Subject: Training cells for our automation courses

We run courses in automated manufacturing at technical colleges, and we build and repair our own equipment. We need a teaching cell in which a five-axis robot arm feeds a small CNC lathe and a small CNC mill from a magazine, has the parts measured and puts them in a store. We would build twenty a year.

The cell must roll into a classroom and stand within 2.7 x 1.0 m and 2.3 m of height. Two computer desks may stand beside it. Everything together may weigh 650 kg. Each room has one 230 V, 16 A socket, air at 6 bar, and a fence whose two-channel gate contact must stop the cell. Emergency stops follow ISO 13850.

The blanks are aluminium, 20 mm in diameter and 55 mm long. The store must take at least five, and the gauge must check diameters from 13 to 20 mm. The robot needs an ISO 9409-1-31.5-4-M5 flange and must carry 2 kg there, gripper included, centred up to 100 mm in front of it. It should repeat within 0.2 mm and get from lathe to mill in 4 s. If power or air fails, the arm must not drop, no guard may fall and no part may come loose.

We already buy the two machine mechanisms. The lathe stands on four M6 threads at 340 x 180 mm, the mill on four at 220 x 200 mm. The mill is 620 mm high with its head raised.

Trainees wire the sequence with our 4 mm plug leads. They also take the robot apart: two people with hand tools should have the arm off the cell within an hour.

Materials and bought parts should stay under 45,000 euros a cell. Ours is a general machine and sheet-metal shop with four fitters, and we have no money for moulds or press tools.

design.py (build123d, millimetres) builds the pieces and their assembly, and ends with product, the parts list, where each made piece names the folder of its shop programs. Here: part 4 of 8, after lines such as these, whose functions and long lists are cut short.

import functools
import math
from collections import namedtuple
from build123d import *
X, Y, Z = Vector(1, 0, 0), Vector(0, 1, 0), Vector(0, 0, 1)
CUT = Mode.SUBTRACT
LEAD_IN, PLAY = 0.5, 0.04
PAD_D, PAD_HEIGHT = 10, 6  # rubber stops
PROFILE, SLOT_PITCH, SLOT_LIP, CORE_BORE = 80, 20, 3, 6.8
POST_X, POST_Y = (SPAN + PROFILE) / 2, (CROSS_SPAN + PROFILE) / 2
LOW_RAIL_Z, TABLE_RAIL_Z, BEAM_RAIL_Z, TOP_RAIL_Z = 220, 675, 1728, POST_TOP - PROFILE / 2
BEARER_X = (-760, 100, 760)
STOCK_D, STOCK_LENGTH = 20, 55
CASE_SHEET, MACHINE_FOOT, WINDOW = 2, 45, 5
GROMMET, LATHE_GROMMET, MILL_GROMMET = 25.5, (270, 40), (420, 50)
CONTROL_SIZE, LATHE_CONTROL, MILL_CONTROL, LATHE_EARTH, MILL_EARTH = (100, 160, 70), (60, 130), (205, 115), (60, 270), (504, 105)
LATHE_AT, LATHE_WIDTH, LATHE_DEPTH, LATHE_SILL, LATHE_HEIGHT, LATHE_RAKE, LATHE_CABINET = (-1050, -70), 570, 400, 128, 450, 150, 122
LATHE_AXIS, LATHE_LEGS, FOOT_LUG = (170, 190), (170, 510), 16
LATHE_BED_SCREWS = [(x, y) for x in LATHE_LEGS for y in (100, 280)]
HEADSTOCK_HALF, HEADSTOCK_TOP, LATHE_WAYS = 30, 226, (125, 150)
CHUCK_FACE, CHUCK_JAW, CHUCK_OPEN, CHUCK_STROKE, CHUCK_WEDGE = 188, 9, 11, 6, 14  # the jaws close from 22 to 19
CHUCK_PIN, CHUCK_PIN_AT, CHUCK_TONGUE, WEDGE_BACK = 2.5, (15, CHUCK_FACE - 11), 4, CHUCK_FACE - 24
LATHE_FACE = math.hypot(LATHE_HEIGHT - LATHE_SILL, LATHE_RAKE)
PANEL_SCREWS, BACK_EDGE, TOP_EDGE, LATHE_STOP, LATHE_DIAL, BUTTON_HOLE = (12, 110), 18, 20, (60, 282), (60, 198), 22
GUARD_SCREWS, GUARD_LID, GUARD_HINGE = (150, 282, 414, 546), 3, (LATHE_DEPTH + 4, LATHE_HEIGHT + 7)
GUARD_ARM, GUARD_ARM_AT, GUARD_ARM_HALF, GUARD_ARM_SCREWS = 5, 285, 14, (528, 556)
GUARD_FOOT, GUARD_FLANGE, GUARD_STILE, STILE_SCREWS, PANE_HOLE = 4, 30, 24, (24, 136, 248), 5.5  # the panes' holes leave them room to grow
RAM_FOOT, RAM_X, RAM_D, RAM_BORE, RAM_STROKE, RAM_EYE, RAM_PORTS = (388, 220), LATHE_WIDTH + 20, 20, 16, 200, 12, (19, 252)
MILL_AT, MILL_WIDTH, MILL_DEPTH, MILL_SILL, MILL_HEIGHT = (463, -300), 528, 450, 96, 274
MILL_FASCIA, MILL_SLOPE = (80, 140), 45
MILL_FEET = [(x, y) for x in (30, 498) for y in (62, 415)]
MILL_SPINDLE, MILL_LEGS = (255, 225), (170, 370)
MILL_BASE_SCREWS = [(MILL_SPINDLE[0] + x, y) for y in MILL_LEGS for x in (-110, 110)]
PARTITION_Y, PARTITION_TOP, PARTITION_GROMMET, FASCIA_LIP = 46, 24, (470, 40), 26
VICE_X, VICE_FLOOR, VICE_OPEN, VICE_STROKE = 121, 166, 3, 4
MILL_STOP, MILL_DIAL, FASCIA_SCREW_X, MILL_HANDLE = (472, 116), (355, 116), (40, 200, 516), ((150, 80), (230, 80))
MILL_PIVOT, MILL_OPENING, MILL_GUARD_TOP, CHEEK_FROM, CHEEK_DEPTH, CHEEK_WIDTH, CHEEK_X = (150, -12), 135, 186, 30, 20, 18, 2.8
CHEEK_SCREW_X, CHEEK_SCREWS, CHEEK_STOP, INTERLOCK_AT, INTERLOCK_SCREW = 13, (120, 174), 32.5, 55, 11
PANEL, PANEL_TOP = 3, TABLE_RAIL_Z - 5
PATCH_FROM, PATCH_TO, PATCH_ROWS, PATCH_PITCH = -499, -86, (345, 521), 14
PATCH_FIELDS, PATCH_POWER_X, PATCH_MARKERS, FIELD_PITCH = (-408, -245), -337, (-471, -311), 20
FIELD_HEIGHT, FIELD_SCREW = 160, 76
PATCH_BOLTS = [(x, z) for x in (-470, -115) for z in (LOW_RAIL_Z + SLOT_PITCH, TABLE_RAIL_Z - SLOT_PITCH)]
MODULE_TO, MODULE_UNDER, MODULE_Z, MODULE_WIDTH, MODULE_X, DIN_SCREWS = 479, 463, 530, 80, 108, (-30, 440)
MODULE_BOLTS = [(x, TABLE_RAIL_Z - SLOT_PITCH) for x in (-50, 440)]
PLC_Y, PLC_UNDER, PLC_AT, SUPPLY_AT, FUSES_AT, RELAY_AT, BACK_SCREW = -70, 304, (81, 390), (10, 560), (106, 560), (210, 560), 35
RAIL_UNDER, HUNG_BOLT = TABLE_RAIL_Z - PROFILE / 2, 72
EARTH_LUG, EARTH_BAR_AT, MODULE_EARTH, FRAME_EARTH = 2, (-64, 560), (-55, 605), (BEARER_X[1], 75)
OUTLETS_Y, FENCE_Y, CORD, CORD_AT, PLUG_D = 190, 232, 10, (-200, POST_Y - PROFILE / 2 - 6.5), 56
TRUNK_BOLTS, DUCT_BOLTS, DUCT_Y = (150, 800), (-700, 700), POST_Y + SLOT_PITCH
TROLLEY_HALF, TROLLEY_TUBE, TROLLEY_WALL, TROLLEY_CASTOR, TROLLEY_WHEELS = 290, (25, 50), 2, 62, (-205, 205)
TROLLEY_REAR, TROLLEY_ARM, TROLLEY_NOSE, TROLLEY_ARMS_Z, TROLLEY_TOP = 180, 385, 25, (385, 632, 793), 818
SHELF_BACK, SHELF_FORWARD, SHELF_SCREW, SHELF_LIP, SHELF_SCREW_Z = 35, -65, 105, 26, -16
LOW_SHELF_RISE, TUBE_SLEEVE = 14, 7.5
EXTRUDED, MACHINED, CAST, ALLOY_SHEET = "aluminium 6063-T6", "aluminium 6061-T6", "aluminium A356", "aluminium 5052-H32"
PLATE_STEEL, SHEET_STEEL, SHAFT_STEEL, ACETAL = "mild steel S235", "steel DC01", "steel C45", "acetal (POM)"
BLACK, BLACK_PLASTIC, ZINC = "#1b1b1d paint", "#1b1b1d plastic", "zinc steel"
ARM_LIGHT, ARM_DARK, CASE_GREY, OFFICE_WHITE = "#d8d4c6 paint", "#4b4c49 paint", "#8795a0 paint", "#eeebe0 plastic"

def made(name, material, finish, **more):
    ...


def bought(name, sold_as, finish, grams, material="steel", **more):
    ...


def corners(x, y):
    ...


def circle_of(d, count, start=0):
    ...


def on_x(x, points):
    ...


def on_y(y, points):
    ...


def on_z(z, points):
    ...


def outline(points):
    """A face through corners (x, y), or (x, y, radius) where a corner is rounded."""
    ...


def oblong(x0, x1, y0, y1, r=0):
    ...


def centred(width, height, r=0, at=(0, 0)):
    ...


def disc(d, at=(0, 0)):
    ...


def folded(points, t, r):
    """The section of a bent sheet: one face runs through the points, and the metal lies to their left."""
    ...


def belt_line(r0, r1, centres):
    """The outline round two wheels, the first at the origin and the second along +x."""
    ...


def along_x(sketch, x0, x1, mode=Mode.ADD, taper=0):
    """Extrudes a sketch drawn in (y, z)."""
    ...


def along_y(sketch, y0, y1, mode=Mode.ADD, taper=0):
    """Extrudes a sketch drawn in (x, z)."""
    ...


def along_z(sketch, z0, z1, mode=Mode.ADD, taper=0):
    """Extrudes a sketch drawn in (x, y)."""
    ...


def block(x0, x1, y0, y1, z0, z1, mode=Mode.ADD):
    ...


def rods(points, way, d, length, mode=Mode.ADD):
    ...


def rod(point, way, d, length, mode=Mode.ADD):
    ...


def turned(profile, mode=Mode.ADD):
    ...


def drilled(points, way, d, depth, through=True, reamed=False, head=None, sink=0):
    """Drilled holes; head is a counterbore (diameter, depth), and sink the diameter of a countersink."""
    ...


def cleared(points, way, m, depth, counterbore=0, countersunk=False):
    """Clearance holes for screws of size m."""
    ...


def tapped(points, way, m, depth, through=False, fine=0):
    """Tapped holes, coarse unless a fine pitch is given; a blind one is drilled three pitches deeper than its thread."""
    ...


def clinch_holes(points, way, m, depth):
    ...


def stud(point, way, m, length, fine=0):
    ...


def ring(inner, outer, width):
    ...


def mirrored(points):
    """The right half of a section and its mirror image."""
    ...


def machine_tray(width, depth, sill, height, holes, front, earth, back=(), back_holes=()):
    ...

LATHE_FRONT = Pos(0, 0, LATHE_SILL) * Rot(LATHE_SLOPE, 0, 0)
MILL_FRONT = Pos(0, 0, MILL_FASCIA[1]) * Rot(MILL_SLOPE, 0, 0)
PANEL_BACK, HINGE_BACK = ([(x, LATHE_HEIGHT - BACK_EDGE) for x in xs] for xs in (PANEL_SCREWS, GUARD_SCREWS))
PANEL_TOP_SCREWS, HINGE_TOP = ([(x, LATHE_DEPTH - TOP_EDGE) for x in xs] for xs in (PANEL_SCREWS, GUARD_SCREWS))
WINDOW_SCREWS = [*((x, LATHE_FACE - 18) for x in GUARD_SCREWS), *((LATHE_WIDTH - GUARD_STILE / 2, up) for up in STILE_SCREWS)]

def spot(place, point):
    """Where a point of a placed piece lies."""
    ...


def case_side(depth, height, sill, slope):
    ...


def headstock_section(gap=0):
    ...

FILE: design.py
@made("Lathe window", "PC", "clear")
def make_lathe_window():
    """It is cut away round the ram's arm, and carries none of its load."""
    notch = oblong(GUARD_ARM_SCREWS[0] - 13, LATHE_WIDTH + 10, GUARD_ARM_AT - GUARD_ARM_HALF - 3, GUARD_ARM_AT + GUARD_ARM_HALF + 3, 5)
    with BuildPart() as p:
        along_z(oblong(LATHE_CABINET + 1, LATHE_WIDTH, GUARD_FOOT, LATHE_FACE - 4, 3) - notch, 0, WINDOW)
        drilled(on_z(WINDOW, WINDOW_SCREWS), -Z, PANE_HOLE, WINDOW)
    return p.part


HINGE = "continuous hinge 64 x 440"
KNUCKLES = [LATHE_CABINET + 4 + 88 * k for k in range(5)]


@bought("Fixed hinge leaf", HINGE, "stainless steel", 260)
def make_fixed_hinge_leaf():
    y, z = GUARD_HINGE
    with BuildPart() as p:
        block(KNUCKLES[0], KNUCKLES[0] + 440, LATHE_DEPTH, LATHE_DEPTH + 2, z - 34, z - 4.5)
        for x in KNUCKLES[::2]:
            along_x(disc(8, GUARD_HINGE) + oblong(LATHE_DEPTH + 0.5, y, z - 6, z), x, x + 88)
        rod((KNUCKLES[0], y, z), X, 4, 440)
        cleared(on_y(LATHE_DEPTH, HINGE_BACK), Y, 4, 2)
    return p.part


@bought("Moving hinge leaf", HINGE, "stainless steel", 220)
def make_moving_hinge_leaf():
    y, z = GUARD_HINGE
    with BuildPart() as p:
        block(KNUCKLES[0], KNUCKLES[0] + 440, y - 34, y - 4.5, z - 4, z - 2)
        for x in KNUCKLES[1::2]:
            along_x(disc(8, GUARD_HINGE) + oblong(y - 6, y, z - 3.5, z), x + 0.2, x + 87.8)
        rod((KNUCKLES[0], y, z), X, 4.1, 440, CUT)
        cleared(on_z(z - 4, HINGE_TOP), Z, 4, 2)
    return p.part


RAM_PIN = (RAM_X - RAM_EYE / 2, GUARD_ARM_AT, -6)
RAM_HEAD = spot(LATHE_FRONT, (RAM_X, *RAM_PIN[1:]))
RAM_WAY = RAM_HEAD - Vector(RAM_X, *RAM_FOOT)  # 309 long: 82 and the stroke by ISO 6432, and 27 for nut and rod eye
RAM = "pneumatic cylinder ISO 6432 16 x 200 with rod eye, two reed switches and a throttling pilot check valve in each port"


@made("Guard arm", PLATE_STEEL, BLACK)
def make_guard_arm():
    with BuildPart() as p:
        along_y(folded([(GUARD_ARM_SCREWS[0] - 10, GUARD_LID), (RAM_PIN[0] - GUARD_ARM, GUARD_LID), (RAM_PIN[0] - GUARD_ARM, RAM_PIN[2] - 18)], GUARD_ARM, GUARD_ARM),
                GUARD_ARM_AT - GUARD_ARM_HALF, GUARD_ARM_AT + GUARD_ARM_HALF)
        tapped([(x, GUARD_ARM_AT, GUARD_LID + GUARD_ARM) for x in GUARD_ARM_SCREWS], -Z, 5, GUARD_ARM, through=True)
        tapped([RAM_PIN], -X, 5, GUARD_ARM, through=True)
    return p.part


def ram_eye(z):
    rod((0.1 - RAM_EYE / 2, 0, z), X, 13, RAM_EYE - 0.2)
    rod((-RAM_EYE, 0, z), X, 6.05, 2 * RAM_EYE, CUT)

@bought("Ram barrel", RAM, "aluminium", 130, "aluminium")
def make_ram_barrel():
    end, ports = 44 + RAM_STROKE, [(RAM_D / 2 - 1, 0, z) for z in RAM_PORTS]
    with BuildPart() as p:
        turned([(0, 0), (11, 0), (11, 9), (RAM_D, 9, 1), (RAM_D, 28), (RAM_D - 2, 28), (RAM_D - 2, end), (RAM_D, end), (RAM_D, end + 16, 1), (16, end + 16), (16, end + 32, 1), (6.05, end + 32),
                (6.05, end), (RAM_BORE, end), (RAM_BORE, 28), (0, 28)])
        ram_eye(0)
        rods(ports, X, 9, 1, CUT)
        tapped(ports, -X, 5, 5, through=True)
    return p.part


@bought("Ram rod", RAM, "chrome", 85)
def make_ram_rod():
    eye = RAM_WAY.length
    with BuildPart() as p:
        turned([(0, 28), (RAM_BORE - 0.05, 28), (RAM_BORE - 0.05, 44), (6, 44), (6, eye - 27), (11, eye - 27, 1), (11, eye - 24), (10, eye - 24), (10, eye), (0, eye)])
        ram_eye(eye)
    return p.part


@bought("Ram check valve", RAM, "brass", 21, "brass")
def make_ram_check_valve():
    """It lets air out only while the other hose is under pressure: vented."""
    with BuildPart() as p:
        turned([(0, 0), (8, 0), (8, 3), (12, 3), (12, 26, 1), (8, 26), (8, 32), (0, 32)])
        rod((0, 0, 10), -Y, 9, 18)
        stud((0, 0, 0), -Z, 5, 4)
    return p.part


@bought("Ram reed switch", RAM, BLACK_PLASTIC, 4, "PA6")
def make_ram_reed_switch():
    with BuildPart() as p:
        along_z(disc(RAM_D - 1), -3, 3)
        block(-2.5, 2.5, 0, RAM_D / 2 + 4, -7, 7)
        along_z(disc(RAM_D - 2), -7, 7, CUT)
    return p.part


@bought("Cable tie", "cable tie 3.6 x 140", BLACK_PLASTIC, 0.5, "PA6")
def make_cable_tie():
    with BuildPart() as p:
        along_z(belt_line(RAM_D / 2, 2.5, 11.5) - belt_line(RAM_D / 2 - 1, 1.5, 11.5), 0, 3.6)
    return p.part


def shoulder_screw(d, length, head, thread):
    with BuildPart() as p:
        turned([(0, 0), (d, 0), (d, length), (d + 4, length), (d + 4, length + head, LEAD_IN), (0, length + head)])
        stud((0, 0, 0), -Z, 5, thread)
    return p.part


@bought("Shoulder screw", "shoulder screw ISO 7379 6 x 25, M5", "blackened steel", 9)
def make_shoulder_screw():
    return shoulder_screw(6, 25, 4.5, 9.5)


@bought("Short shoulder screw", "shoulder screw ISO 7379 6 x 12, M5", "blackened steel", 6)
def make_short_shoulder_screw():
    return shoulder_screw(6, RAM_EYE, 4.5, 9.5)


@bought("Pivot screw", "shoulder screw DIN 923 M5 x 3", "blackened steel", 4)
def make_pivot_screw():
    return shoulder_screw(7, 3, 2.7, 7)


@bought("Ram spacer", "spacer sleeve 6.2 x 12 x 13", ZINC, 8)
def make_ram_spacer():
    return ring(6.2, 12, 25 - RAM_EYE)


LATHE = "CNC bench lathe mechanism with 490 W spindle motor, 200 to 3200 rpm, a stepper motor on each slide, turret and a spring-closed, air-opened wedge chuck with clamp switch"
MILL = "CNC bench mill mechanism with 450 W spindle motor, 350 to 3500 rpm, a stepper motor on each slide, 225 x 150 x 140, and a spring-closed, air-opened vice with clamp switch"
IRON = "#303133 paint"


def dovetail(middle, half, z0, z1, play=0):
    return outline([(middle - half + 6 - play, z0), (middle + half - 6 + play, z0), (middle + half + play, z1 + play), (middle - half - play, z1 + play)])


@bought("Lathe bed", LATHE, IRON, 30000, "cast iron")
def make_lathe_bed():
    y, z = LATHE_AXIS
    with BuildPart() as p:
        along_x(dovetail(y, HEADSTOCK_HALF, *LATHE_WAYS), 30, 562)
        for x in LATHE_LEGS:
            block(x - 30, x + 30, y - 40, y + 70, CASE_SHEET, LATHE_WAYS[0])
            along_z(oblong(x - 20, x + 20, LATHE_BED_SCREWS[0][1] - 15, LATHE_BED_SCREWS[1][1] + 15, 8), CASE_SHEET, CASE_SHEET + FOOT_LUG)
        along_x(headstock_section(), 30, 124)
        rod((20, y, z + 62), X, 60, 95)  # spindle motor
        along_x(outline([(y - 26, 150), (y + 26, 150), (y + 16, z + 16, 8), (y - 16, z + 16, 8)]), 480, 562)  # tailstock
        rod((450, y, z), X, 20, 30)
        rod((436, y, z), X, 8, 14)
        for x, height in ((512, 42), (545, 55)):  # its clamp levers
            rod((x, y, z + 16), Z, 9, height)
            with Locations((x, y, z + 16 + height)):
                Sphere(9)
        rod((30, y, z), X, 20.05, 100, CUT)
        tapped(on_z(CASE_SHEET, LATHE_BED_SCREWS), Z, 6, FOOT_LUG, through=True)
    return p.part


def jaw_tee(play=0):
    """The section of a chuck jaw's foot, in (y, z)."""
    half = CHUCK_JAW / 2 + play
    return outline(mirrored([(half + 2, CHUCK_FACE - 7 - play), (half + 2, CHUCK_FACE - 3 + play), (half, CHUCK_FACE - 3 + play), (half, CHUCK_FACE)]))


@bought("Lathe spindle", LATHE, "chrome", 1250)
def make_lathe_spindle():
    with BuildPart() as p:
        turned([(0, 18), (36, 18), (36, 29.9), (20, 29.9), (20, 124.1), (40, 124.1), (40, 130), (54, 130, 2), (54, CHUCK_FACE, 2), (0, CHUCK_FACE)])
        rod((0, 0, CHUCK_FACE), -Z, 2 * CHUCK_OPEN, 25, CUT)
        along_z(disc(40), CHUCK_FACE - 7 - PLAY, WEDGE_BACK - CHUCK_STROKE, CUT)
        way = along_x(jaw_tee(PLAY), 0, 30, Mode.PRIVATE)
        with PolarLocations(0, 3):
            add(way, mode=CUT)
    return p.part


@bought("Chuck wedge", LATHE, "steel", 100)
def make_chuck_wedge():
    """Disc springs draw it back, and its pins pull the jaws in; the springs are left undrawn"""
    with BuildPart() as p:
        along_z(disc(40 - PLAY) - disc(2 * CHUCK_OPEN), CHUCK_FACE - 7.1, WEDGE_BACK)
        way = along_y(oblong(5, 25, WEDGE_BACK + 3, CHUCK_FACE) - disc(CHUCK_PIN, CHUCK_PIN_AT), -CHUCK_TONGUE / 2 - PLAY, CHUCK_TONGUE / 2 + PLAY, Mode.PRIVATE)
        with PolarLocations(0, 3):
            add(way, mode=CUT)
    return p.part


@bought("Chuck jaw", LATHE, "chrome", 20)
def make_chuck_jaw():
    with BuildPart() as p:
        along_x(jaw_tee(), CHUCK_OPEN, 26)
        steps = [(CHUCK_OPEN, 0), (26, 0), (26, 4), (21, 4), (21, 8), (16, 8), (16, 12), (CHUCK_OPEN + 1, 12), (CHUCK_OPEN, 11)]
        along_y(Pos(0, CHUCK_FACE) * outline(steps), -CHUCK_JAW / 2, CHUCK_JAW / 2)
        r = CHUCK_PIN / 2 + PLAY / 2
        slot = Pos(CHUCK_PIN_AT) * Rot(0, 0, CHUCK_WEDGE) * oblong(-r, r, -CHUCK_STROKE - r - 0.5, r + 0.5, r)
        along_y(oblong(CHUCK_OPEN + 1, 19.8, WEDGE_BACK + 3.5, CHUCK_FACE - 7) - slot, -CHUCK_TONGUE / 2, CHUCK_TONGUE / 2)
    return p.part


@bought("Lathe saddle", LATHE, IRON, 5000, "cast iron")
def make_lathe_saddle():
    y = LATHE_AXIS[0]
    with BuildPart() as p:
        along_x(oblong(y - 48, y + 90, 126, 166, 3) - dovetail(y, HEADSTOCK_HALF, *LATHE_WAYS, PLAY), 308, 380)
        block(308, 380, y + 50, y + 90, 160, 343)
        along_z(Pos(344, y + 50) * Rot(0, 0, 180) * dovetail(0, 22, 0, 10), 166, 343)
        rod((344, y + 66, 343), Z, 30, 12)
        rod((344, y + 66, 355), Z, 50, 46)  # stepper
    return p.part


@bought("Lathe cross slide", LATHE, IRON, 2200, "cast iron")
def make_lathe_cross_slide():
    y, z = LATHE_AXIS
    with BuildPart() as p:
        along_z(oblong(312, 376, y - 26, y + 49.9, 3) - Pos(344, y + 50) * Rot(0, 0, 180) * dovetail(0, 22, 0, 10, PLAY), 236, 330)
        along_x(outline([(y + u, z + 84 + v) for u, v in circle_of(70, 8, 22.5)]), 292, 312)  # turret
        along_y(outline([(294, z + 55), (294, z + 26), (302, z + 34), (302, z + 55)]), y - 4, y + 4)
    return p.part


@made("Mill tray", SHEET_STEEL, "#a5b5c2 paint")
def make_mill_tray():
    return machine_tray(MILL_WIDTH, MILL_DEPTH, MILL_SILL, MILL_HEIGHT, [*MILL_FEET, *MILL_BASE_SCREWS], FASCIA_SCREWS, MILL_EARTH)


def on_slope(up, out):
    """Where a point of the mill's sloping front lies, in (y, z)."""
    return tuple(spot(MILL_FRONT, (0, up, out)))[1:]


def on_both_sides(x, points):
    return [(side, up) for side in (x, MILL_WIDTH - x) for up in points]


FASCIA_SCREWS = [(x, MILL_FASCIA[0] + 8) for x in FASCIA_SCREW_X]
INTERLOCK_SCREWS, INTERLOCK_OUT = (INTERLOCK_AT - INTERLOCK_SCREW, INTERLOCK_AT + INTERLOCK_SCREW), -CHEEK_DEPTH - 8
MILL_WINDOW_SCREWS = on_both_sides(CHEEK_SCREW_X, CHEEK_SCREWS + INTERLOCK_SCREWS)
MILL_HINGE = on_slope(*MILL_PIVOT)
# Open, the guard stands upright with its weight behind the pivots, and the ends of its cheeks lean on two rubber stops
MILL_GUARD_STOP = (MILL_HINGE[0] - CHEEK_DEPTH - MILL_PIVOT[1] - PAD_D / 2, MILL_HINGE[1] - CHEEK_STOP)


def mill_side(control_screws=()):
    with BuildPart() as p:
        along_x(case_side(MILL_DEPTH, MILL_HEIGHT, MILL_FASCIA[1], MILL_SLOPE) - disc(GROMMET, MILL_GROMMET), 0, CASE_SHEET)
        drilled([(0, *MILL_HINGE)], X, 7.2, CASE_SHEET)
        cleared(on_x(0, [MILL_GUARD_STOP, *control_screws]), X, 4, CASE_SHEET)
        cleared([(0, *on_slope(up, INTERLOCK_OUT)) for up in INTERLOCK_SCREWS], X, 4, CASE_SHEET)
    return p.part


@made("Mill side", SHEET_STEEL, "#a5b5c2 paint")
def make_mill_side():
    return mill_side()


@made("Mill control side", SHEET_STEEL, "#a5b5c2 paint")
def make_mill_control_side():
    return mill_side([(MILL_CONTROL[0] + s * BACK_SCREW, MILL_CONTROL[1]) for s in (-1, 1)])


@made("Mill partition", SHEET_STEEL, "#a5b5c2 paint")
def make_mill_partition():
    """With the fascia it shuts stop button and dial off from the swarf"""
    y, z = on_slope(PARTITION_TOP, -0.5)
    knee = z - (PARTITION_Y - y) / math.tan(math.radians(MILL_SLOPE))
    with BuildPart() as p:
        along_x(folded([(PARTITION_Y, CASE_SHEET), (PARTITION_Y, knee), (y, z)], CASE_SHEET, CASE_SHEET), CASE_SHEET, MILL_WIDTH - CASE_SHEET)
        drilled(on_y(PARTITION_Y, [PARTITION_GROMMET]), -Y, GROMMET, CASE_SHEET)
    return p.part


@made("Mill fascia", SHEET_STEEL, "#262628 paint")
def make_mill_fascia():
    edge = spot(MILL_FRONT, (0, FASCIA_LIP))
    with BuildPart() as p:
        along_x(folded([(0, MILL_FASCIA[0]), (0, MILL_FASCIA[1]), (edge.Y, edge.Z)], CASE_SHEET, CASE_SHEET), 0, MILL_WIDTH)
        drilled(on_y(0, (MILL_STOP, MILL_DIAL)), -Y, BUTTON_HOLE + 0.5, CASE_SHEET)
        cleared(on_y(0, FASCIA_SCREWS), -Y, 4, CASE_SHEET)
    return p.part


@made("Mill window", "PC", "clear")
def make_mill_window():
    with BuildPart() as p:
        along_z(oblong(CHEEK_X, MILL_WIDTH - CHEEK_X, GUARD_FOOT, MILL_GUARD_TOP, 3), 0, WINDOW)
        drilled(on_z(WINDOW, [*MILL_WINDOW_SCREWS, *MILL_HANDLE]), -Z, PANE_HOLE, WINDOW)
    return p.part


def guard_cheek(side):
    """An angle under one edge of the mill's pane; x runs from the case's outer face, inward for side = 1."""
    web = CHEEK_X + CASE_SHEET
    path = [(side * web, -CHEEK_DEPTH), (side * web, 0), (side * (CHEEK_X + CHEEK_WIDTH), 0)]
    with BuildPart() as p:
        along_y(folded(path[::side], CASE_SHEET, CASE_SHEET), CHEEK_FROM, MILL_GUARD_TOP)
        clinch_holes([(side * CHEEK_X, *MILL_PIVOT)], X * side, 5, CASE_SHEET)
        clinch_holes([(side * CHEEK_SCREW_X, up, 0) for up in CHEEK_SCREWS], Z, 4, CASE_SHEET)
        cleared([(side * CHEEK_SCREW_X, up, 0) for up in INTERLOCK_SCREWS], Z, 4, CASE_SHEET)
    return p.part


@made("Left guard cheek", SHEET_STEEL, BLACK)
def make_left_guard_cheek():
    return guard_cheek(1)


@made("Right guard cheek", SHEET_STEEL, BLACK)
def make_right_guard_cheek():
    return guard_cheek(-1)


@bought("Guard magnet", "coded magnet for a guard switch, with M4 inserts", BLACK_PLASTIC, 18, "PBT-GF30")
def make_guard_magnet():
    with BuildPart() as p:
        along_z(centred(12, 36, 2), 0, 1 - CHEEK_DEPTH)
        tapped([(0, s * INTERLOCK_SCREW, 0) for s in (-1, 1)], -Z, 4, 8)
    return p.part


@bought("Guard sensor", "coded magnetic guard switch 24 V, 5 mm range, IP67, with M4 inserts", BLACK_PLASTIC, 25, "PBT-GF30")
def make_guard_sensor():
    with BuildPart() as p:
        along_z(centred(13, 36, 2), 0, 17)
        tapped([(0, s * INTERLOCK_SCREW, 0) for s in (-1, 1)], Z, 4, 8)
    return p.part


@bought("Guard handle", "bow handle 80, M4", "#f2f0ea paint", 45, "aluminium")
def make_guard_handle():
    """It swings the guard up for setting and cleaning; the robot loads the mill from above."""
    (x0, y), (x1, _) = MILL_HANDLE
    with BuildPart() as p:
        along_y(folded([(x0 + 6, 0), (x0 + 6, 20), (x1 - 6, 20), (x1 - 6, 0)], 12, 3), y - 7, y + 7)
        tapped(on_z(0, MILL_HANDLE), Z, 4, 9)
    return p.part


def mill_column(play=0):
    return Pos(MILL_SPINDLE[0], 354) * Rot(0, 0, 180) * dovetail(0, 27, 0, 14, play)


@bought("Mill column", MILL, "#4a4a46 paint", 27000, "cast iron")
def make_mill_column():
    x = MILL_SPINDLE[0]
    with BuildPart() as p:
        block(x - 50, x + 50, 100, 400, CASE_SHEET, 100)
        along_y(dovetail(x, 32, 100, 112), 100, 340)
        along_z(mill_column() + oblong(x - 27, x + 27, 354, 395), 100, 450)
        along_y(oblong(x - 36, x + 36, 450, 495, 10) - oblong(x - 29, x + 29, 456, 489, 6), 345, 390)  # stepper bracket
        rod((x, 368, 452), Z, 14, 40)
        rod((x, 368, 495), Z, 52, 66)
        rod((x + 27, 368, 188), X, 14, 24)  # oiler
        for y in MILL_LEGS:
            along_z(oblong(MILL_BASE_SCREWS[0][0] - 15, MILL_BASE_SCREWS[1][0] + 15, y - 20, y + 20, 8), CASE_SHEET, CASE_SHEET + FOOT_LUG)
        tapped(on_z(CASE_SHEET, MILL_BASE_SCREWS), Z, 6, FOOT_LUG, through=True)
    return p.part


@bought("Mill saddle", MILL, IRON, 1500, "cast iron")
def make_mill_saddle():
    x, y = MILL_SPINDLE
    with BuildPart() as p:
        along_y(oblong(x - 50, x + 50, 100.1, 124) - dovetail(x, 32, 100, 112, PLAY), y - 38, y + 38)
        along_x(dovetail(y, 24, 124, 134), x - 50, x + 50)
    return p.part


@bought("Mill table", MILL, IRON, 3000, "cast iron")
def make_mill_table():
    y = MILL_SPINDLE[1]
    with BuildPart() as p:
        along_x(oblong(y - 35, y + 35, 124.1, 150) - [dovetail(y, 24, 124, 134, PLAY), *(centred(6, 10, 0, (y + s * 19, 150)) for s in (-1, 1))], 55, 345)
    return p.part


VICE_JAW_X = VICE_X + STOCK_D / 2 + VICE_OPEN


@bought("Mill vice", MILL, "#b7c0cf paint", 1100)
def make_mill_vice():
    """The vee in its fixed jaw centres an upright blank."""
    y, apex, back = MILL_SPINDLE[1], VICE_X - STOCK_D / math.sqrt(2), VICE_JAW_X + 10
    with BuildPart() as p:
        along_y(outline([(88, 150), (175, 150), (175, 164), (back + 10, 164), (back + 10, 188), (back, 188), (back, VICE_FLOOR), (apex + 9, VICE_FLOOR), (apex + 9, 188), (88, 188)]), y - 26, y + 26)
        along_z(outline([(apex, y), (apex + 10, y - 10), (apex + 10, y + 10)]), VICE_FLOOR, 188, CUT)
        rod((back, y, 176), X, 22, 48)  # springs and air piston
        rod((back, y, 176), X, 10 + PLAY, 30, CUT)
    return p.part


@bought("Vice jaw", MILL, "#b7c0cf paint", 100)
def make_vice_jaw():
    y = MILL_SPINDLE[1]
    with BuildPart() as p:
        along_y(Pos(VICE_JAW_X, 0) * outline([(0, VICE_FLOOR + PLAY), (10, VICE_FLOOR + PLAY), (10, 188), (1, 188), (0, 187)]), y - 26, y + 26)
        rod((VICE_JAW_X + 10, y, 176), X, 10, 28)
    return p.part


@bought("Mill head", MILL, "#232325 paint", 6000, "cast iron")
def make_mill_head():
    x, y = MILL_SPINDLE
    with BuildPart() as p:
        along_z(oblong(x - 37, x + 37, y - 35, 353, 5) - mill_column(PLAY), 330, 390)
        along_z(oblong(x - 37, x + 136, y - 35, y + 68, 12), 390, 440)  # belt case
        rod((x + 88, y + 30, 440), Z, 68, 114)  # spindle motor
        rod((x + 88, y + 30, 554), Z, 30, 6)
        rod((x, y, 330), Z, 20.05, 60, CUT)
        rod((x, y, 390), Z, 40, 16, CUT)
    return p.part


@bought("Mill spindle", MILL, "steel", 400)
def make_mill_spindle():
    with BuildPart() as p:
        turned([(0, 276), (6, 276), (6, 300), (14, 300), (24, 312), (24, 329.9), (20, 329.9), (20, 390.1), (38, 390.1), (38, 405), (0, 405)])
        block(1, 4, -4, 4, 276, 292, CUT)
    return p.part


# ---------------------------------------------------------------- Controls

PANEL_Y = PROFILE / 2 - POST_Y


def field_screws(x, z):
    return [(x, z + s * FIELD_SCREW) for s in (-1, 1)]


@made("Patch panel", ALLOY_SHEET, BLACK)
def make_patch_panel():
    fields = [(x, z, 5 if x in PATCH_FIELDS else 1) for x in (*PATCH_FIELDS, PATCH_POWER_X) for z in PATCH_ROWS]
    with BuildPart() as p:
        along_y(oblong(PATCH_FROM, PATCH_TO, LOW_RAIL_Z + 5, PANEL_TOP, 3) - [centred(n * FIELD_PITCH - 5, 10 * PATCH_PITCH + 1, 2, (x, z)) for x, z, n in fields], 0, PANEL)
        cleared(on_y(0, PATCH_BOLTS), Y, 6, PANEL)
        tapped(on_y(0, [at for x, z, _ in fields for at in field_screws(x, z)]), Y, 3, PANEL, through=True)
    return p.part


def socket_field(columns):
    with BuildPart() as p:
        along_z(centred(columns * FIELD_PITCH, FIELD_HEIGHT, 2), 0, 3)
        along_z(centred(columns * FIELD_PITCH - 6, 10 * PATCH_PITCH, 2), 0, -18)
        with GridLocations(FIELD_PITCH, PATCH_PITCH, columns, 10):
            Cylinder(2, 28, mode=CUT)
        cleared(on_z(3, field_screws(0, 0)), -Z, 3, 3)
    return p.part


@bought("Socket field", "block of fifty 4 mm sockets", "#262626 plastic", 320, "PA6")
def make_socket_field():
    return socket_field(5)


@bought("Red socket strip", "strip of ten 4 mm sockets, red, 24 V", "#a82420 plastic", 65, "PA6")
def make_red_socket_strip():
    return socket_field(1)


@bought("Blue socket strip", "strip of ten 4 mm sockets, blue, 0 V", "#27488c plastic", 65, "PA6")
def make_blue_socket_strip():
    return socket_field(1)


def label_holder(length):
    with BuildPart() as p:
        along_z(centred(14, length, 1), 0, 2)
    return p.part


@bought("Label holder", "self-adhesive label holder 14 x 150", "white plastic", 5, "PVC")
def make_label_holder():
    return label_holder(150)


@bought("Short label holder", "self-adhesive label holder 14 x 100", "white plastic", 3, "PVC")
def make_short_label_holder():
    return label_holder(100)


@made("Module plate", ALLOY_SHEET, BLACK)
def make_module_plate():
    with BuildPart() as p:
        along_y(oblong(PATCH_TO + 1, MODULE_TO, MODULE_UNDER, PANEL_TOP, 3) - centred(PROFILE + 4, PROFILE + 4, 2, (BEARER_X[1], TABLE_RAIL_Z)), 0, PANEL)
        cleared(on_y(0, MODULE_BOLTS), Y, 6, PANEL)
        clinch_holes([(x, 0, MODULE_Z) for x in DIN_SCREWS], Y, 4, PANEL)
        cleared(on_y(0, [MODULE_EARTH]), Y, 6, PANEL)
    return p.part


@bought("Mounting rail", "top-hat rail EN 60715 35 x 7.5, 520 long", ZINC, 170)
def make_mounting_rail():
    hat = [(0, 13.5), (-6.5, 13.5), (-6.5, 17.5), (-7.5, 17.5), (-7.5, 12.5), (-1, 12.5)]
    with BuildPart() as p:
        along_x(outline([*hat, *((y, -z) for y, z in reversed(hat))]), DIN_SCREWS[0] - 22, DIN_SCREWS[1] + 28)
        cleared([(x, 0, 0) for x in DIN_SCREWS], -Y, 4, 1)
    return p.part


def rail_clip(half):
    """The foot of a module for the 35 mm rail."""
    barb = [(0, 19), (-5.5, 16.9), (-6.5, 16.9), (-6.5, 17.5), (-7.5, 17.5)]
    along_x(outline([*barb, *((y, -z) for y, z in reversed(barb))]), -half, half, CUT)
    for z in (-20.5, -17.5):  # the lower barb stands on a spring tongue
        block(-half, half, -26, -7 if z > -18 else 0, z, z + 1.5, CUT)


@bought("Interface module", "relay interface module 24 V, 8 in and 8 out, clips on a 35 mm rail", "#f1f1f1 plastic", 320, "PC")
def make_interface_module():
    half = MODULE_WIDTH / 2 - 0.5
    with BuildPart() as p:
        along_y(centred(2 * half, 86, 3), -1, -46)
        along_y(centred(2 * half - 10, 45, 2), -46, -54)
        along_y(outline([(-20, 43), (14, 43), (4, 68), (-4, 68)]), -14, -38)
        along_y(outline([(-18, -43), (-8, -56), (6, -56), (14, -43)]), -14, -38)
        rail_clip(half)
    return p.part


ISOLATOR = "main isolator switch 230 V with 16 A circuit breaker and 30 mA residual-current trip, clips on a 35 mm rail"


@bought("Isolator", ISOLATOR, "#f4f1ea plastic", 520, "PC")
def make_isolator():
    with BuildPart() as p:
        along_y(outline([(-60, -40), (10, -40), (10, -22), (60, -22), (60, 43), (-60, 43)]), -1, -52)
        rod((-25, -26, -40), -Z, 26, 26)
        rail_clip(60)
    return p.part


@bought("Isolator knob", ISOLATOR, "#dcb85a plastic", 20, "PA6")
def make_isolator_knob():
    with BuildPart() as p:
        rod((-60, -28, 14), -X, 38, 8)
        block(-80, -68, -33, -23, -4, 32)
    return p.part


def back_screws(at=(0, 0)):
    return [(at[0], at[1] + s * BACK_SCREW) for s in (-1, 1)]


PLC_BOLTS = [(BEARER_X[1], PLC_Y + y) for y in (30, 90)]


@made("PLC hanger", PLATE_STEEL, BLACK)
def make_plc_hanger():
    with BuildPart() as p:
        along_x(folded([(PLC_Y + 110, RAIL_UNDER), (PLC_Y, RAIL_UNDER), (PLC_Y, PLC_UNDER)], PANEL, PANEL), PATCH_TO, 286)
        cleared(on_z(RAIL_UNDER, PLC_BOLTS), -Z, 6, PANEL)
        cleared(on_y(PLC_Y, [s for at in (PLC_AT, SUPPLY_AT, FUSES_AT, RELAY_AT, EARTH_BAR_AT) for s in back_screws(at)]), Y, 4, PANEL)
    return p.part


def control_unit(width, height, depth, cards):
    with BuildPart() as p:
        along_y(centred(width, height, 3), 0, -depth)
        for k in range(1, cards):
            block(width * (k / cards - 0.5) - 1, width * (k / cards - 0.5) + 1, -depth, 2 - depth, -height, height, CUT)
        tapped(on_y(0, back_screws()), -Y, 4, 9)
    return p.part


@bought("PLC", "programmable controller 24 V, 40 inputs, 40 outputs, 2 analogue inputs", "#6c705f plastic", 3200, "PC")
def make_plc():
    return control_unit(330, 164, 80, 8)


@bought("Power supply", "power supply 230 V to 24 V 10 A", "aluminium", 1100, "aluminium")
def make_power_supply():
    return control_unit(120, 120, 100, 1)


@bought("Fuse block", "fuse block 24 V, six branches with 2 A fuses", "#77786f plastic", 160, "PA6")
def make_fuse_block():
    return control_unit(42, 100, 70, 6)


@bought("Safety relay", "two-channel safety relay 24 V with drive contactors that drop after 0.3 s, stop category 1", "#d9b521 plastic", 700, "PC")
def make_safety_relay():
    return control_unit(135, 100, 100, 3)


@bought("Earth bar", "protective earth terminal bar, ten ways", "brass", 110, "brass")
def make_earth_bar():
    return control_unit(12, 100, 14, 1)


@bought("Earth lug", "earth ring terminal M6 with toothed washer", "brass", 3, "brass")
def make_earth_lug():
    with BuildPart() as p:
        along_z(disc(12) + oblong(0, 12, -2.5, 2.5) - disc(6.4), 0, EARTH_LUG)
        block(10, 20, -2.5, 2.5, 0, 5)
    return p.part


@bought("Cord clamp", "cord grip P-clip 10 mm, rubber-lined, M6", ZINC, 8)
def make_cord_clamp():
    with BuildPart() as p:
        along_y(disc(CORD + 3, (0, 6.5)) + oblong(0, 24, 0, 2) - disc(CORD, (0, 6.5)), -7, 7)
        cleared([(16, 0, 2)], -Z, 6, 2)
    return p.part


@bought("Mains plug", "mains plug IEC 60309 230 V 16 A, two poles and earth", "#27488c plastic", 130, "PA6")
def make_mains_plug():
    with BuildPart() as p:
        turned([(0, 0), (26, 0, 2), (30, 20), (48, 40), (48, 78), (PLUG_D, 78), (PLUG_D, 92), (43.5, 92), (43.5, 128), (38, 128), (38, 92), (0, 92)])
        rods(on_z(92, circle_of(17.5, 3)), Z, 5, 32)
    return p.part


def hanging_lugs():
    along_z(centred(30, 2 * HUNG_BOLT + 20, 4), 0, -PANEL)
    cleared([(0, s * HUNG_BOLT, 0) for s in (-1, 1)], -Z, 6, PANEL)


@bought("Outlet box", "twin earthed socket outlet 230 V with 6 A fuse", "#77786f plastic", 350, "PC")
def make_outlet_box():
    """For the computers"""
    with BuildPart() as p:
        block(-70, 70, -32, 32, -50, 0)
        hanging_lugs()
    return p.part


@bought("Fence socket", "keyed socket 24 V, four poles, in a box, with plug for the fence's lead", "#d9b521 plastic", 150, "PA6")
def make_fence_socket():
    """For the two channels of the gate contact; without the plug both are open"""
    with BuildPart() as p:
        block(-30, 30, -20, 24, -50, 0)
        rod((0, 24, -27), Y, 20, 12)
        rod((0, 36, -27), -Y, 14, 9, CUT)
        hanging_lugs()
    return p.part


@bought("Valve terminal", "valve terminal 24 V in two pressure zones: a bistable 5/2, a centre-vented 5/3 and three 3/2 solenoid valves, one with a 1 bar regulator", "#2c2b24 paint", 2800, "aluminium")
def make_valve_terminal():
    with BuildPart() as p:
        block(-178, 178, -55, 55, -60, 0)
        rods([(s * 150, -35, -60) for s in (-1, 1)], -Z, 28, 11)
        hanging_lugs()
    return p.part


@bought("Travel amplifier", "DC servo amplifier with supply 230 V to 48 V, 10 A, 25 A peak, braking resistor, brake output, quick-stop and limit inputs", "#2a2622 paint", 7500)
def make_travel_amplifier():
    with BuildPart() as p:
        block(-150, 240, -55, 55, -110, 0)
        hanging_lugs()
    return p.part


@bought("Air unit", "lockable shut-off, filter, two regulators and pressure switch G1/4, 8 bar", "#232528 paint", 1300, "aluminium")
def make_air_unit():
    with BuildPart() as p:
        block(-15, 85, -55, 55, -75, 0)
        rods([(40, s * 28, -75) for s in (-1, 1)], -Z, 40, 55)
        rod((50, -55, -42), -Y, 42, 18)
        block(85, 105, -45, -20, -45, -20)  # pressure switch
        rod((60, 55, -42), Y, 12, 32)  # the shop's air comes in at this G1/4 coupling plug
        rod((60, 55, -42), Y, 7, 32, CUT)
        hanging_lugs()
    return p.part


DRIVE_UNIT = "drive unit for five servo axes 230 V 700 W, 48 V 6 A peak an axis"


@bought("Drive unit", DRIVE_UNIT, "#bdbcae paint", 22800)
def make_drive_unit():
    with BuildPart() as p:
        along_y(oblong(-190, 190, 40, 264, 5), 0, 331)
        rods([(x, 165 + y, 0) for x, y in corners(165, 130)], Z, 34, 40)
        with Locations(*[(s * 190, 165, 150) for s in (-1, 1)]), GridLocations(1, 20, 1, 10):
            Box(4, 6, 120, mode=CUT)
    return p.part


@bought("Drive unit keys", DRIVE_UNIT, "#55584f plastic", 40, "ABS")
def make_drive_unit_keys():
    with BuildPart() as p:
        block(-132, -116, -1, 0, 76, 176)
        with Locations(*[(-124, -3, z) for z in (87, 112, 137, 162)]):
            Box(19, 4, 19)
    return p.part


@bought("Drive unit stop", DRIVE_UNIT, "#e8962a plastic", 20, "ABS")
def make_drive_unit_stop():
    with BuildPart() as p:
        rod((-124, 0, 194), -Y, 26, 14)
    return p.part


@bought("Drive unit lamp", DRIVE_UNIT, "#a08a2a plastic", 3, "PC")
def make_drive_unit_lamp():
    with BuildPart() as p:
        rod((-124, 0, 229), -Y, 10, 4)
    return p.part


STOP_BOX, STATION = "emergency stop in a box, two break contacts", "push-button station, five buttons 24 V"
STOP_BOX_LENGTH, STATION_LENGTH, BOX_LUG = 80, 224, 12


def box_base(length):
    with BuildPart() as p:
        along_z(centred(68, length, 5), 0, 24)
        along_z(centred(24, length + 4 * BOX_LUG, 4), 0, PANEL)
        cleared([(0, s * (length / 2 + BOX_LUG), 0) for s in (-1, 1)], Z, 6, PANEL)
    return p.part


def box_lid(length):
    with BuildPart() as p:
        along_z(centred(68, length, 5), 24, 65)
        fillet(p.edges().group_by(Axis.Z)[-1], 3)
    return p.part


@bought("Stop box", STOP_BOX, "#55585a plastic", 90, "PC")
def make_stop_box():
    return box_base(STOP_BOX_LENGTH)


@bought("Stop box lid", STOP_BOX, "#ebe4cf plastic", 70, "PC")
def make_stop_box_lid():
    return box_lid(STOP_BOX_LENGTH)


@bought("Stop box button", STOP_BOX, "#e2452a plastic", 40, "PA6")
def make_stop_box_button():
    with BuildPart() as p:
        turned([(0, 65), (32, 65), (32, 76), (26, 76), (26, 80), (38, 80), (38, 101, 3), (0, 101)])
    return p.part


@bought("Button station", STATION, "#55585a plastic", 220, "PC")
def make_button_station():
    return box_base(STATION_LENGTH)


@bought("Button station lid", STATION, "#ebe4cf plastic", 180, "PC")
def make_button_station_lid():
    return box_lid(STATION_LENGTH)


@bought("Station buttons", STATION, "#6a2622 plastic", 100, "PA6")
def make_station_buttons():
    with BuildPart() as p:
        block(-6, 6, -80, 80, 65, 66)
        rods([(0, 40 * k, 65) for k in range(-2, 3)], Z, 28, 11)
    return p.part


def trunking(width, height, x0, x1, bolts):
    with BuildPart() as p:
        along_x(oblong(-width / 2, width / 2, 0, height, 2) - oblong(2 - width / 2, width / 2 - 2, 2, height - 2), x0, x1)
        rods([(x, 0, height) for x in bolts], -Z, 13, 2, CUT)
        cleared([(x, 0, 0) for x in bolts], Z, 6, 2)
    return p.part


@bought("Post trunking", "cable trunking 75 x 60, 900 long", "#7c7e76 plastic", 700, "PVC")
def make_post_trunking():
    return trunking(75, 60, 20, 920, TRUNK_BOLTS)


@bought("Table trunking", "cable trunking 40 x 40, 2000 long", "#77786f plastic", 850, "PVC")
def make_table_trunking():
    return trunking(40, 40, -1000, 1000, DUCT_BOLTS)


# ---------------------------------------------------------------- Trolleys and computers

TROLLEY_FOOT_Z, TROLLEY_BACK = TROLLEY_CASTOR + TROLLEY_TUBE[1] / 2, TROLLEY_REAR + TROLLEY_TUBE[1]


def trolley_tube():
    w, h = TROLLEY_TUBE
    return centred(w, h) - centred(w - 2 * TROLLEY_WALL, h - 2 * TROLLEY_WALL)


def shelf_screws(*middles, z=0):
    return [(y + s * SHELF_SCREW, z) for y in middles for s in (-1, 1)]


@made("Trolley foot", PLATE_STEEL, "#9b9b97 paint")
def make_trolley_foot():
    with BuildPart() as p:
        along_y(trolley_tube(), -TROLLEY_BACK, TROLLEY_BACK)
        drilled(on_x(-TROLLEY_TUBE[0] / 2, shelf_screws(SHELF_BACK, z=LOW_SHELF_RISE)), X, TUBE_SLEEVE + 0.3, TROLLEY_TUBE[0])
        drilled([(0, y, -TROLLEY_TUBE[1] / 2) for y in TROLLEY_WHEELS], Z, 10, TROLLEY_TUBE[1])
    return p.part


@made("Trolley upright", PLATE_STEEL, "#9b9b97 paint")
def make_trolley_upright():
    with BuildPart() as p:
        along_z(trolley_tube(), TROLLEY_CASTOR + TROLLEY_TUBE[1], TROLLEY_TOP)
    return p.part


@made("Trolley arm", PLATE_STEEL, "#9b9b97 paint")
def make_trolley_arm():
    nose = TROLLEY_REAR - TROLLEY_ARM
    with BuildPart() as p:
        along_y(trolley_tube(), nose - 20, TROLLEY_REAR)
        split(bisect_by=Plane((0, nose, 0), z_dir=Y.rotate(Axis.X, TROLLEY_NOSE)))
        drilled(on_x(-TROLLEY_TUBE[0] / 2, shelf_screws(SHELF_BACK, SHELF_FORWARD)), X, TUBE_SLEEVE + 0.3, TROLLEY_TUBE[0])
    return p.part


@bought("Tube sleeve", "spacer sleeve 5.3 x 7.5 x 25", ZINC, 4.3)
def make_tube_sleeve():
    return ring(5.3, TUBE_SLEEVE, TROLLEY_TUBE[0])


def tube_plug(slant):
    """It closes a tube that runs toward +y; its fins are drawn as a plain shank"""
    (w, h), way = TROLLEY_TUBE, Y.rotate(Axis.X, slant)
    with BuildPart() as p:
        for inset, length in ((0, -4), (2 * TROLLEY_WALL - 0.05, 10)):
            face = Plane((0, 0, 0), x_dir=X, z_dir=way) * centred(w - inset, (h - inset) / way.Y, 2)
            extrude(face, abs(length), dir=Y * math.copysign(1, length))
    return p.part


@bought("Foot plug", "tube plug 25 x 50", "#9b9b97 plastic", 9, "HDPE")
def make_foot_plug():
    return tube_plug(0)


@bought("Nose plug", "tube plug 25 x 50 for a slanted end", "#9b9b97 plastic", 9, "HDPE")
def make_nose_plug():
    return tube_plug(TROLLEY_NOSE)


def shelf_tray(half_x, half_y, lip, screws):
    t = CASE_SHEET
    with BuildPart() as p:
        along_y(folded([(half_x, -lip), (half_x, 0), (-half_x, 0), (-half_x, -lip)], t, t), 3 * t - half_y, half_y - 3 * t)
        along_x(folded([(half_y, -SHELF_LIP), (half_y, 0), (-half_y, 0), (-half_y, -SHELF_LIP)], t, t), 3 * t - half_x, half_x - 3 * t)
        for s in (-1, 1):
            cleared(on_x(s * half_x, screws), X * -s, 5, t)
    return p.part


@made("Trolley shelf", SHEET_STEEL, "#d5d7d6 paint")
def make_trolley_shelf():
    return shelf_tray(TROLLEY_HALF - TROLLEY_TUBE[0] / 2, 150, SHELF_LIP, [(y, SHELF_SCREW_Z) for y, _ in shelf_screws(0)])


@made("Trolley top", SHEET_STEEL, "#e4e5e2 paint")
def make_trolley_top():
    drop = -CASE_SHEET - TROLLEY_TUBE[1] / 2
    return shelf_tray(TROLLEY_HALF + TROLLEY_TUBE[0] / 2 + CASE_SHEET, TROLLEY_BACK + 6, 38, [(y, drop - CASE_SHEET) for y, _ in shelf_screws(SHELF_BACK)])


@bought("Trolley castor", "twin-wheel castor 50 mm with knurled push-in stem", "#8d8c8a plastic", 90, "PA6")
def make_trolley_castor():
    """Stem, body and wheels are drawn as one"""
    with BuildPart() as p:
        for s in (-1, 1):
            rod((s * 7, -14, 25), X * s, 50, 15)
        along_x(outline([(-38, 22), (12, 22), (12, TROLLEY_CASTOR), (-12, TROLLEY_CASTOR), (-38, 46, 10)]), -7, 7)
        rod((0, 0, TROLLEY_CASTOR), Z, 10.04, TROLLEY_TUBE[1])
    return p.part


COMPUTER, MONITOR = "desktop computer 230 V 200 W", "15 inch tube monitor 230 V 80 W"


@bought("Computer", COMPUTER, OFFICE_WHITE, 10500)
def make_computer():
    with BuildPart() as p:
        along_y(oblong(-228, 228, 0, 160, 5), -210, 210)
        for z in (72, 114):
            along_y(oblong(58, 212, z, z + 38) - oblong(61, 209, z + 3, z + 35), -210, -207, CUT)  # drive bays
        block(-10, 46, -210, -206, 42, 152, CUT)
        block(20, 26, -206, -190, 52, 142, CUT)
        block(-228, 228, -210, -208, 26, 29, CUT)
        block(-228, -118, -210, -208, 127, 130, CUT)
        with Locations((0, -210, 35)), GridLocations(10, 1, 42, 1):  # vents
            Box(4, 10, 8, mode=CUT)
        block(80, 200, -210, -209, 128, 130, CUT)
        rod((70, -210, 122), Y, 5, 8, CUT)
        rods([(x, -210, 128) for x in (-105, -85, -60)], -Y, 10, 2)
    return p.part


@bought("Computer switch", COMPUTER, "#4c5262 plastic", 5, "ABS")
def make_computer_switch():
    with BuildPart() as p:
        along_y(centred(26, 26, 2, (-198, 90)), -210, -213)
    return p.part


SCREEN = (286, 214, 6, (0, 188))
SCREEN_EARS = [(x, SCREEN[3][1] + z) for x, z in corners(SCREEN[0] / 2 + 6, SCREEN[1] / 2 + 6)]


def screen_rim(by):
    return centred(SCREEN[0] + 2 * by, SCREEN[1] + 2 * by, *SCREEN[2:])


@bought("Monitor", MONITOR, OFFICE_WHITE, 11800, "ABS")
def make_monitor():
    with BuildPart() as p:
        along_y(oblong(-182, 182, 12, 330, 8), -200, -120)
        loft([Plane.XZ.offset(120) * oblong(-178, 178, 16, 326, 12), Plane.XZ.offset(-170) * oblong(-115, 115, 30, 250, 25)])
        rod((0, -30, 0), Z, 230, 32)
        along_y(centred(*SCREEN), -200, -188, CUT)
        along_y(screen_rim(18) - [disc(6, at) for at in SCREEN_EARS], -192, -186, CUT)
        block(104, 120, -203, -200, 16, 48)
        along_y(disc(860, (0, -361)) & disc(860, (0, 483)), -200, -198.5, CUT)
        rods([(x, -200, 38) for x in range(-95, -15, 15)], -Y, 7, 1.5)
    return p.part


@bought("Screen", MONITOR, "#4d7896 paint", 1200, "glass")
def make_screen():
    with BuildPart() as p:
        along_y(screen_rim(-2), -188, -196)
        fillet(p.edges().group_by(Axis.Y)[0], 3)
        along_y(screen_rim(16) - [disc(6, at) for at in SCREEN_EARS], -192, -186)
    return p.part


@bought("Keyboard", "keyboard, 102 keys", OFFICE_WHITE, 1100, "ABS")
def make_keyboard():
    with BuildPart() as p:
        along_x(outline([(-85, 0), (85, 0), (85, 30, 4), (-85, 15, 4)]), -235, 235)
        for x, columns in ((-78, 15), (105, 3), (184, 4)):
            with Locations(Pos(x, -8, 24) * Rot(5, 0, 0)), GridLocations(19, 22, columns, 5):
                Box(15, 16, 10)
    return p.part


@bought("Mouse", "two-button mouse", OFFICE_WHITE, 90, "ABS")
def make_mouse():
    with BuildPart() as p:
        along_z(centred(60, 105, 22), 0, 30)
        fillet(p.edges().group_by(Axis.Z)[-1], 14)
    return p.part

# ---------------------------------------------------------------- Putting it together

PLACES, BODIES, JOINS, ORDER, JOINTS, COUPLES, DRIVES, LOOPS, STOPS, CABLES = {}, {"frame": []}, [], [], [], [], [], [], [], []
HERE = Location()
Member = namedtuple("Member", "piece body place", defaults=(None, HERE))


def pointing(point, way, x=None):
    return Plane(point, x_dir=x, z_dir=way).location


def join(how, first, *others):
    JOINS.extend([other, first, how] for other in others)
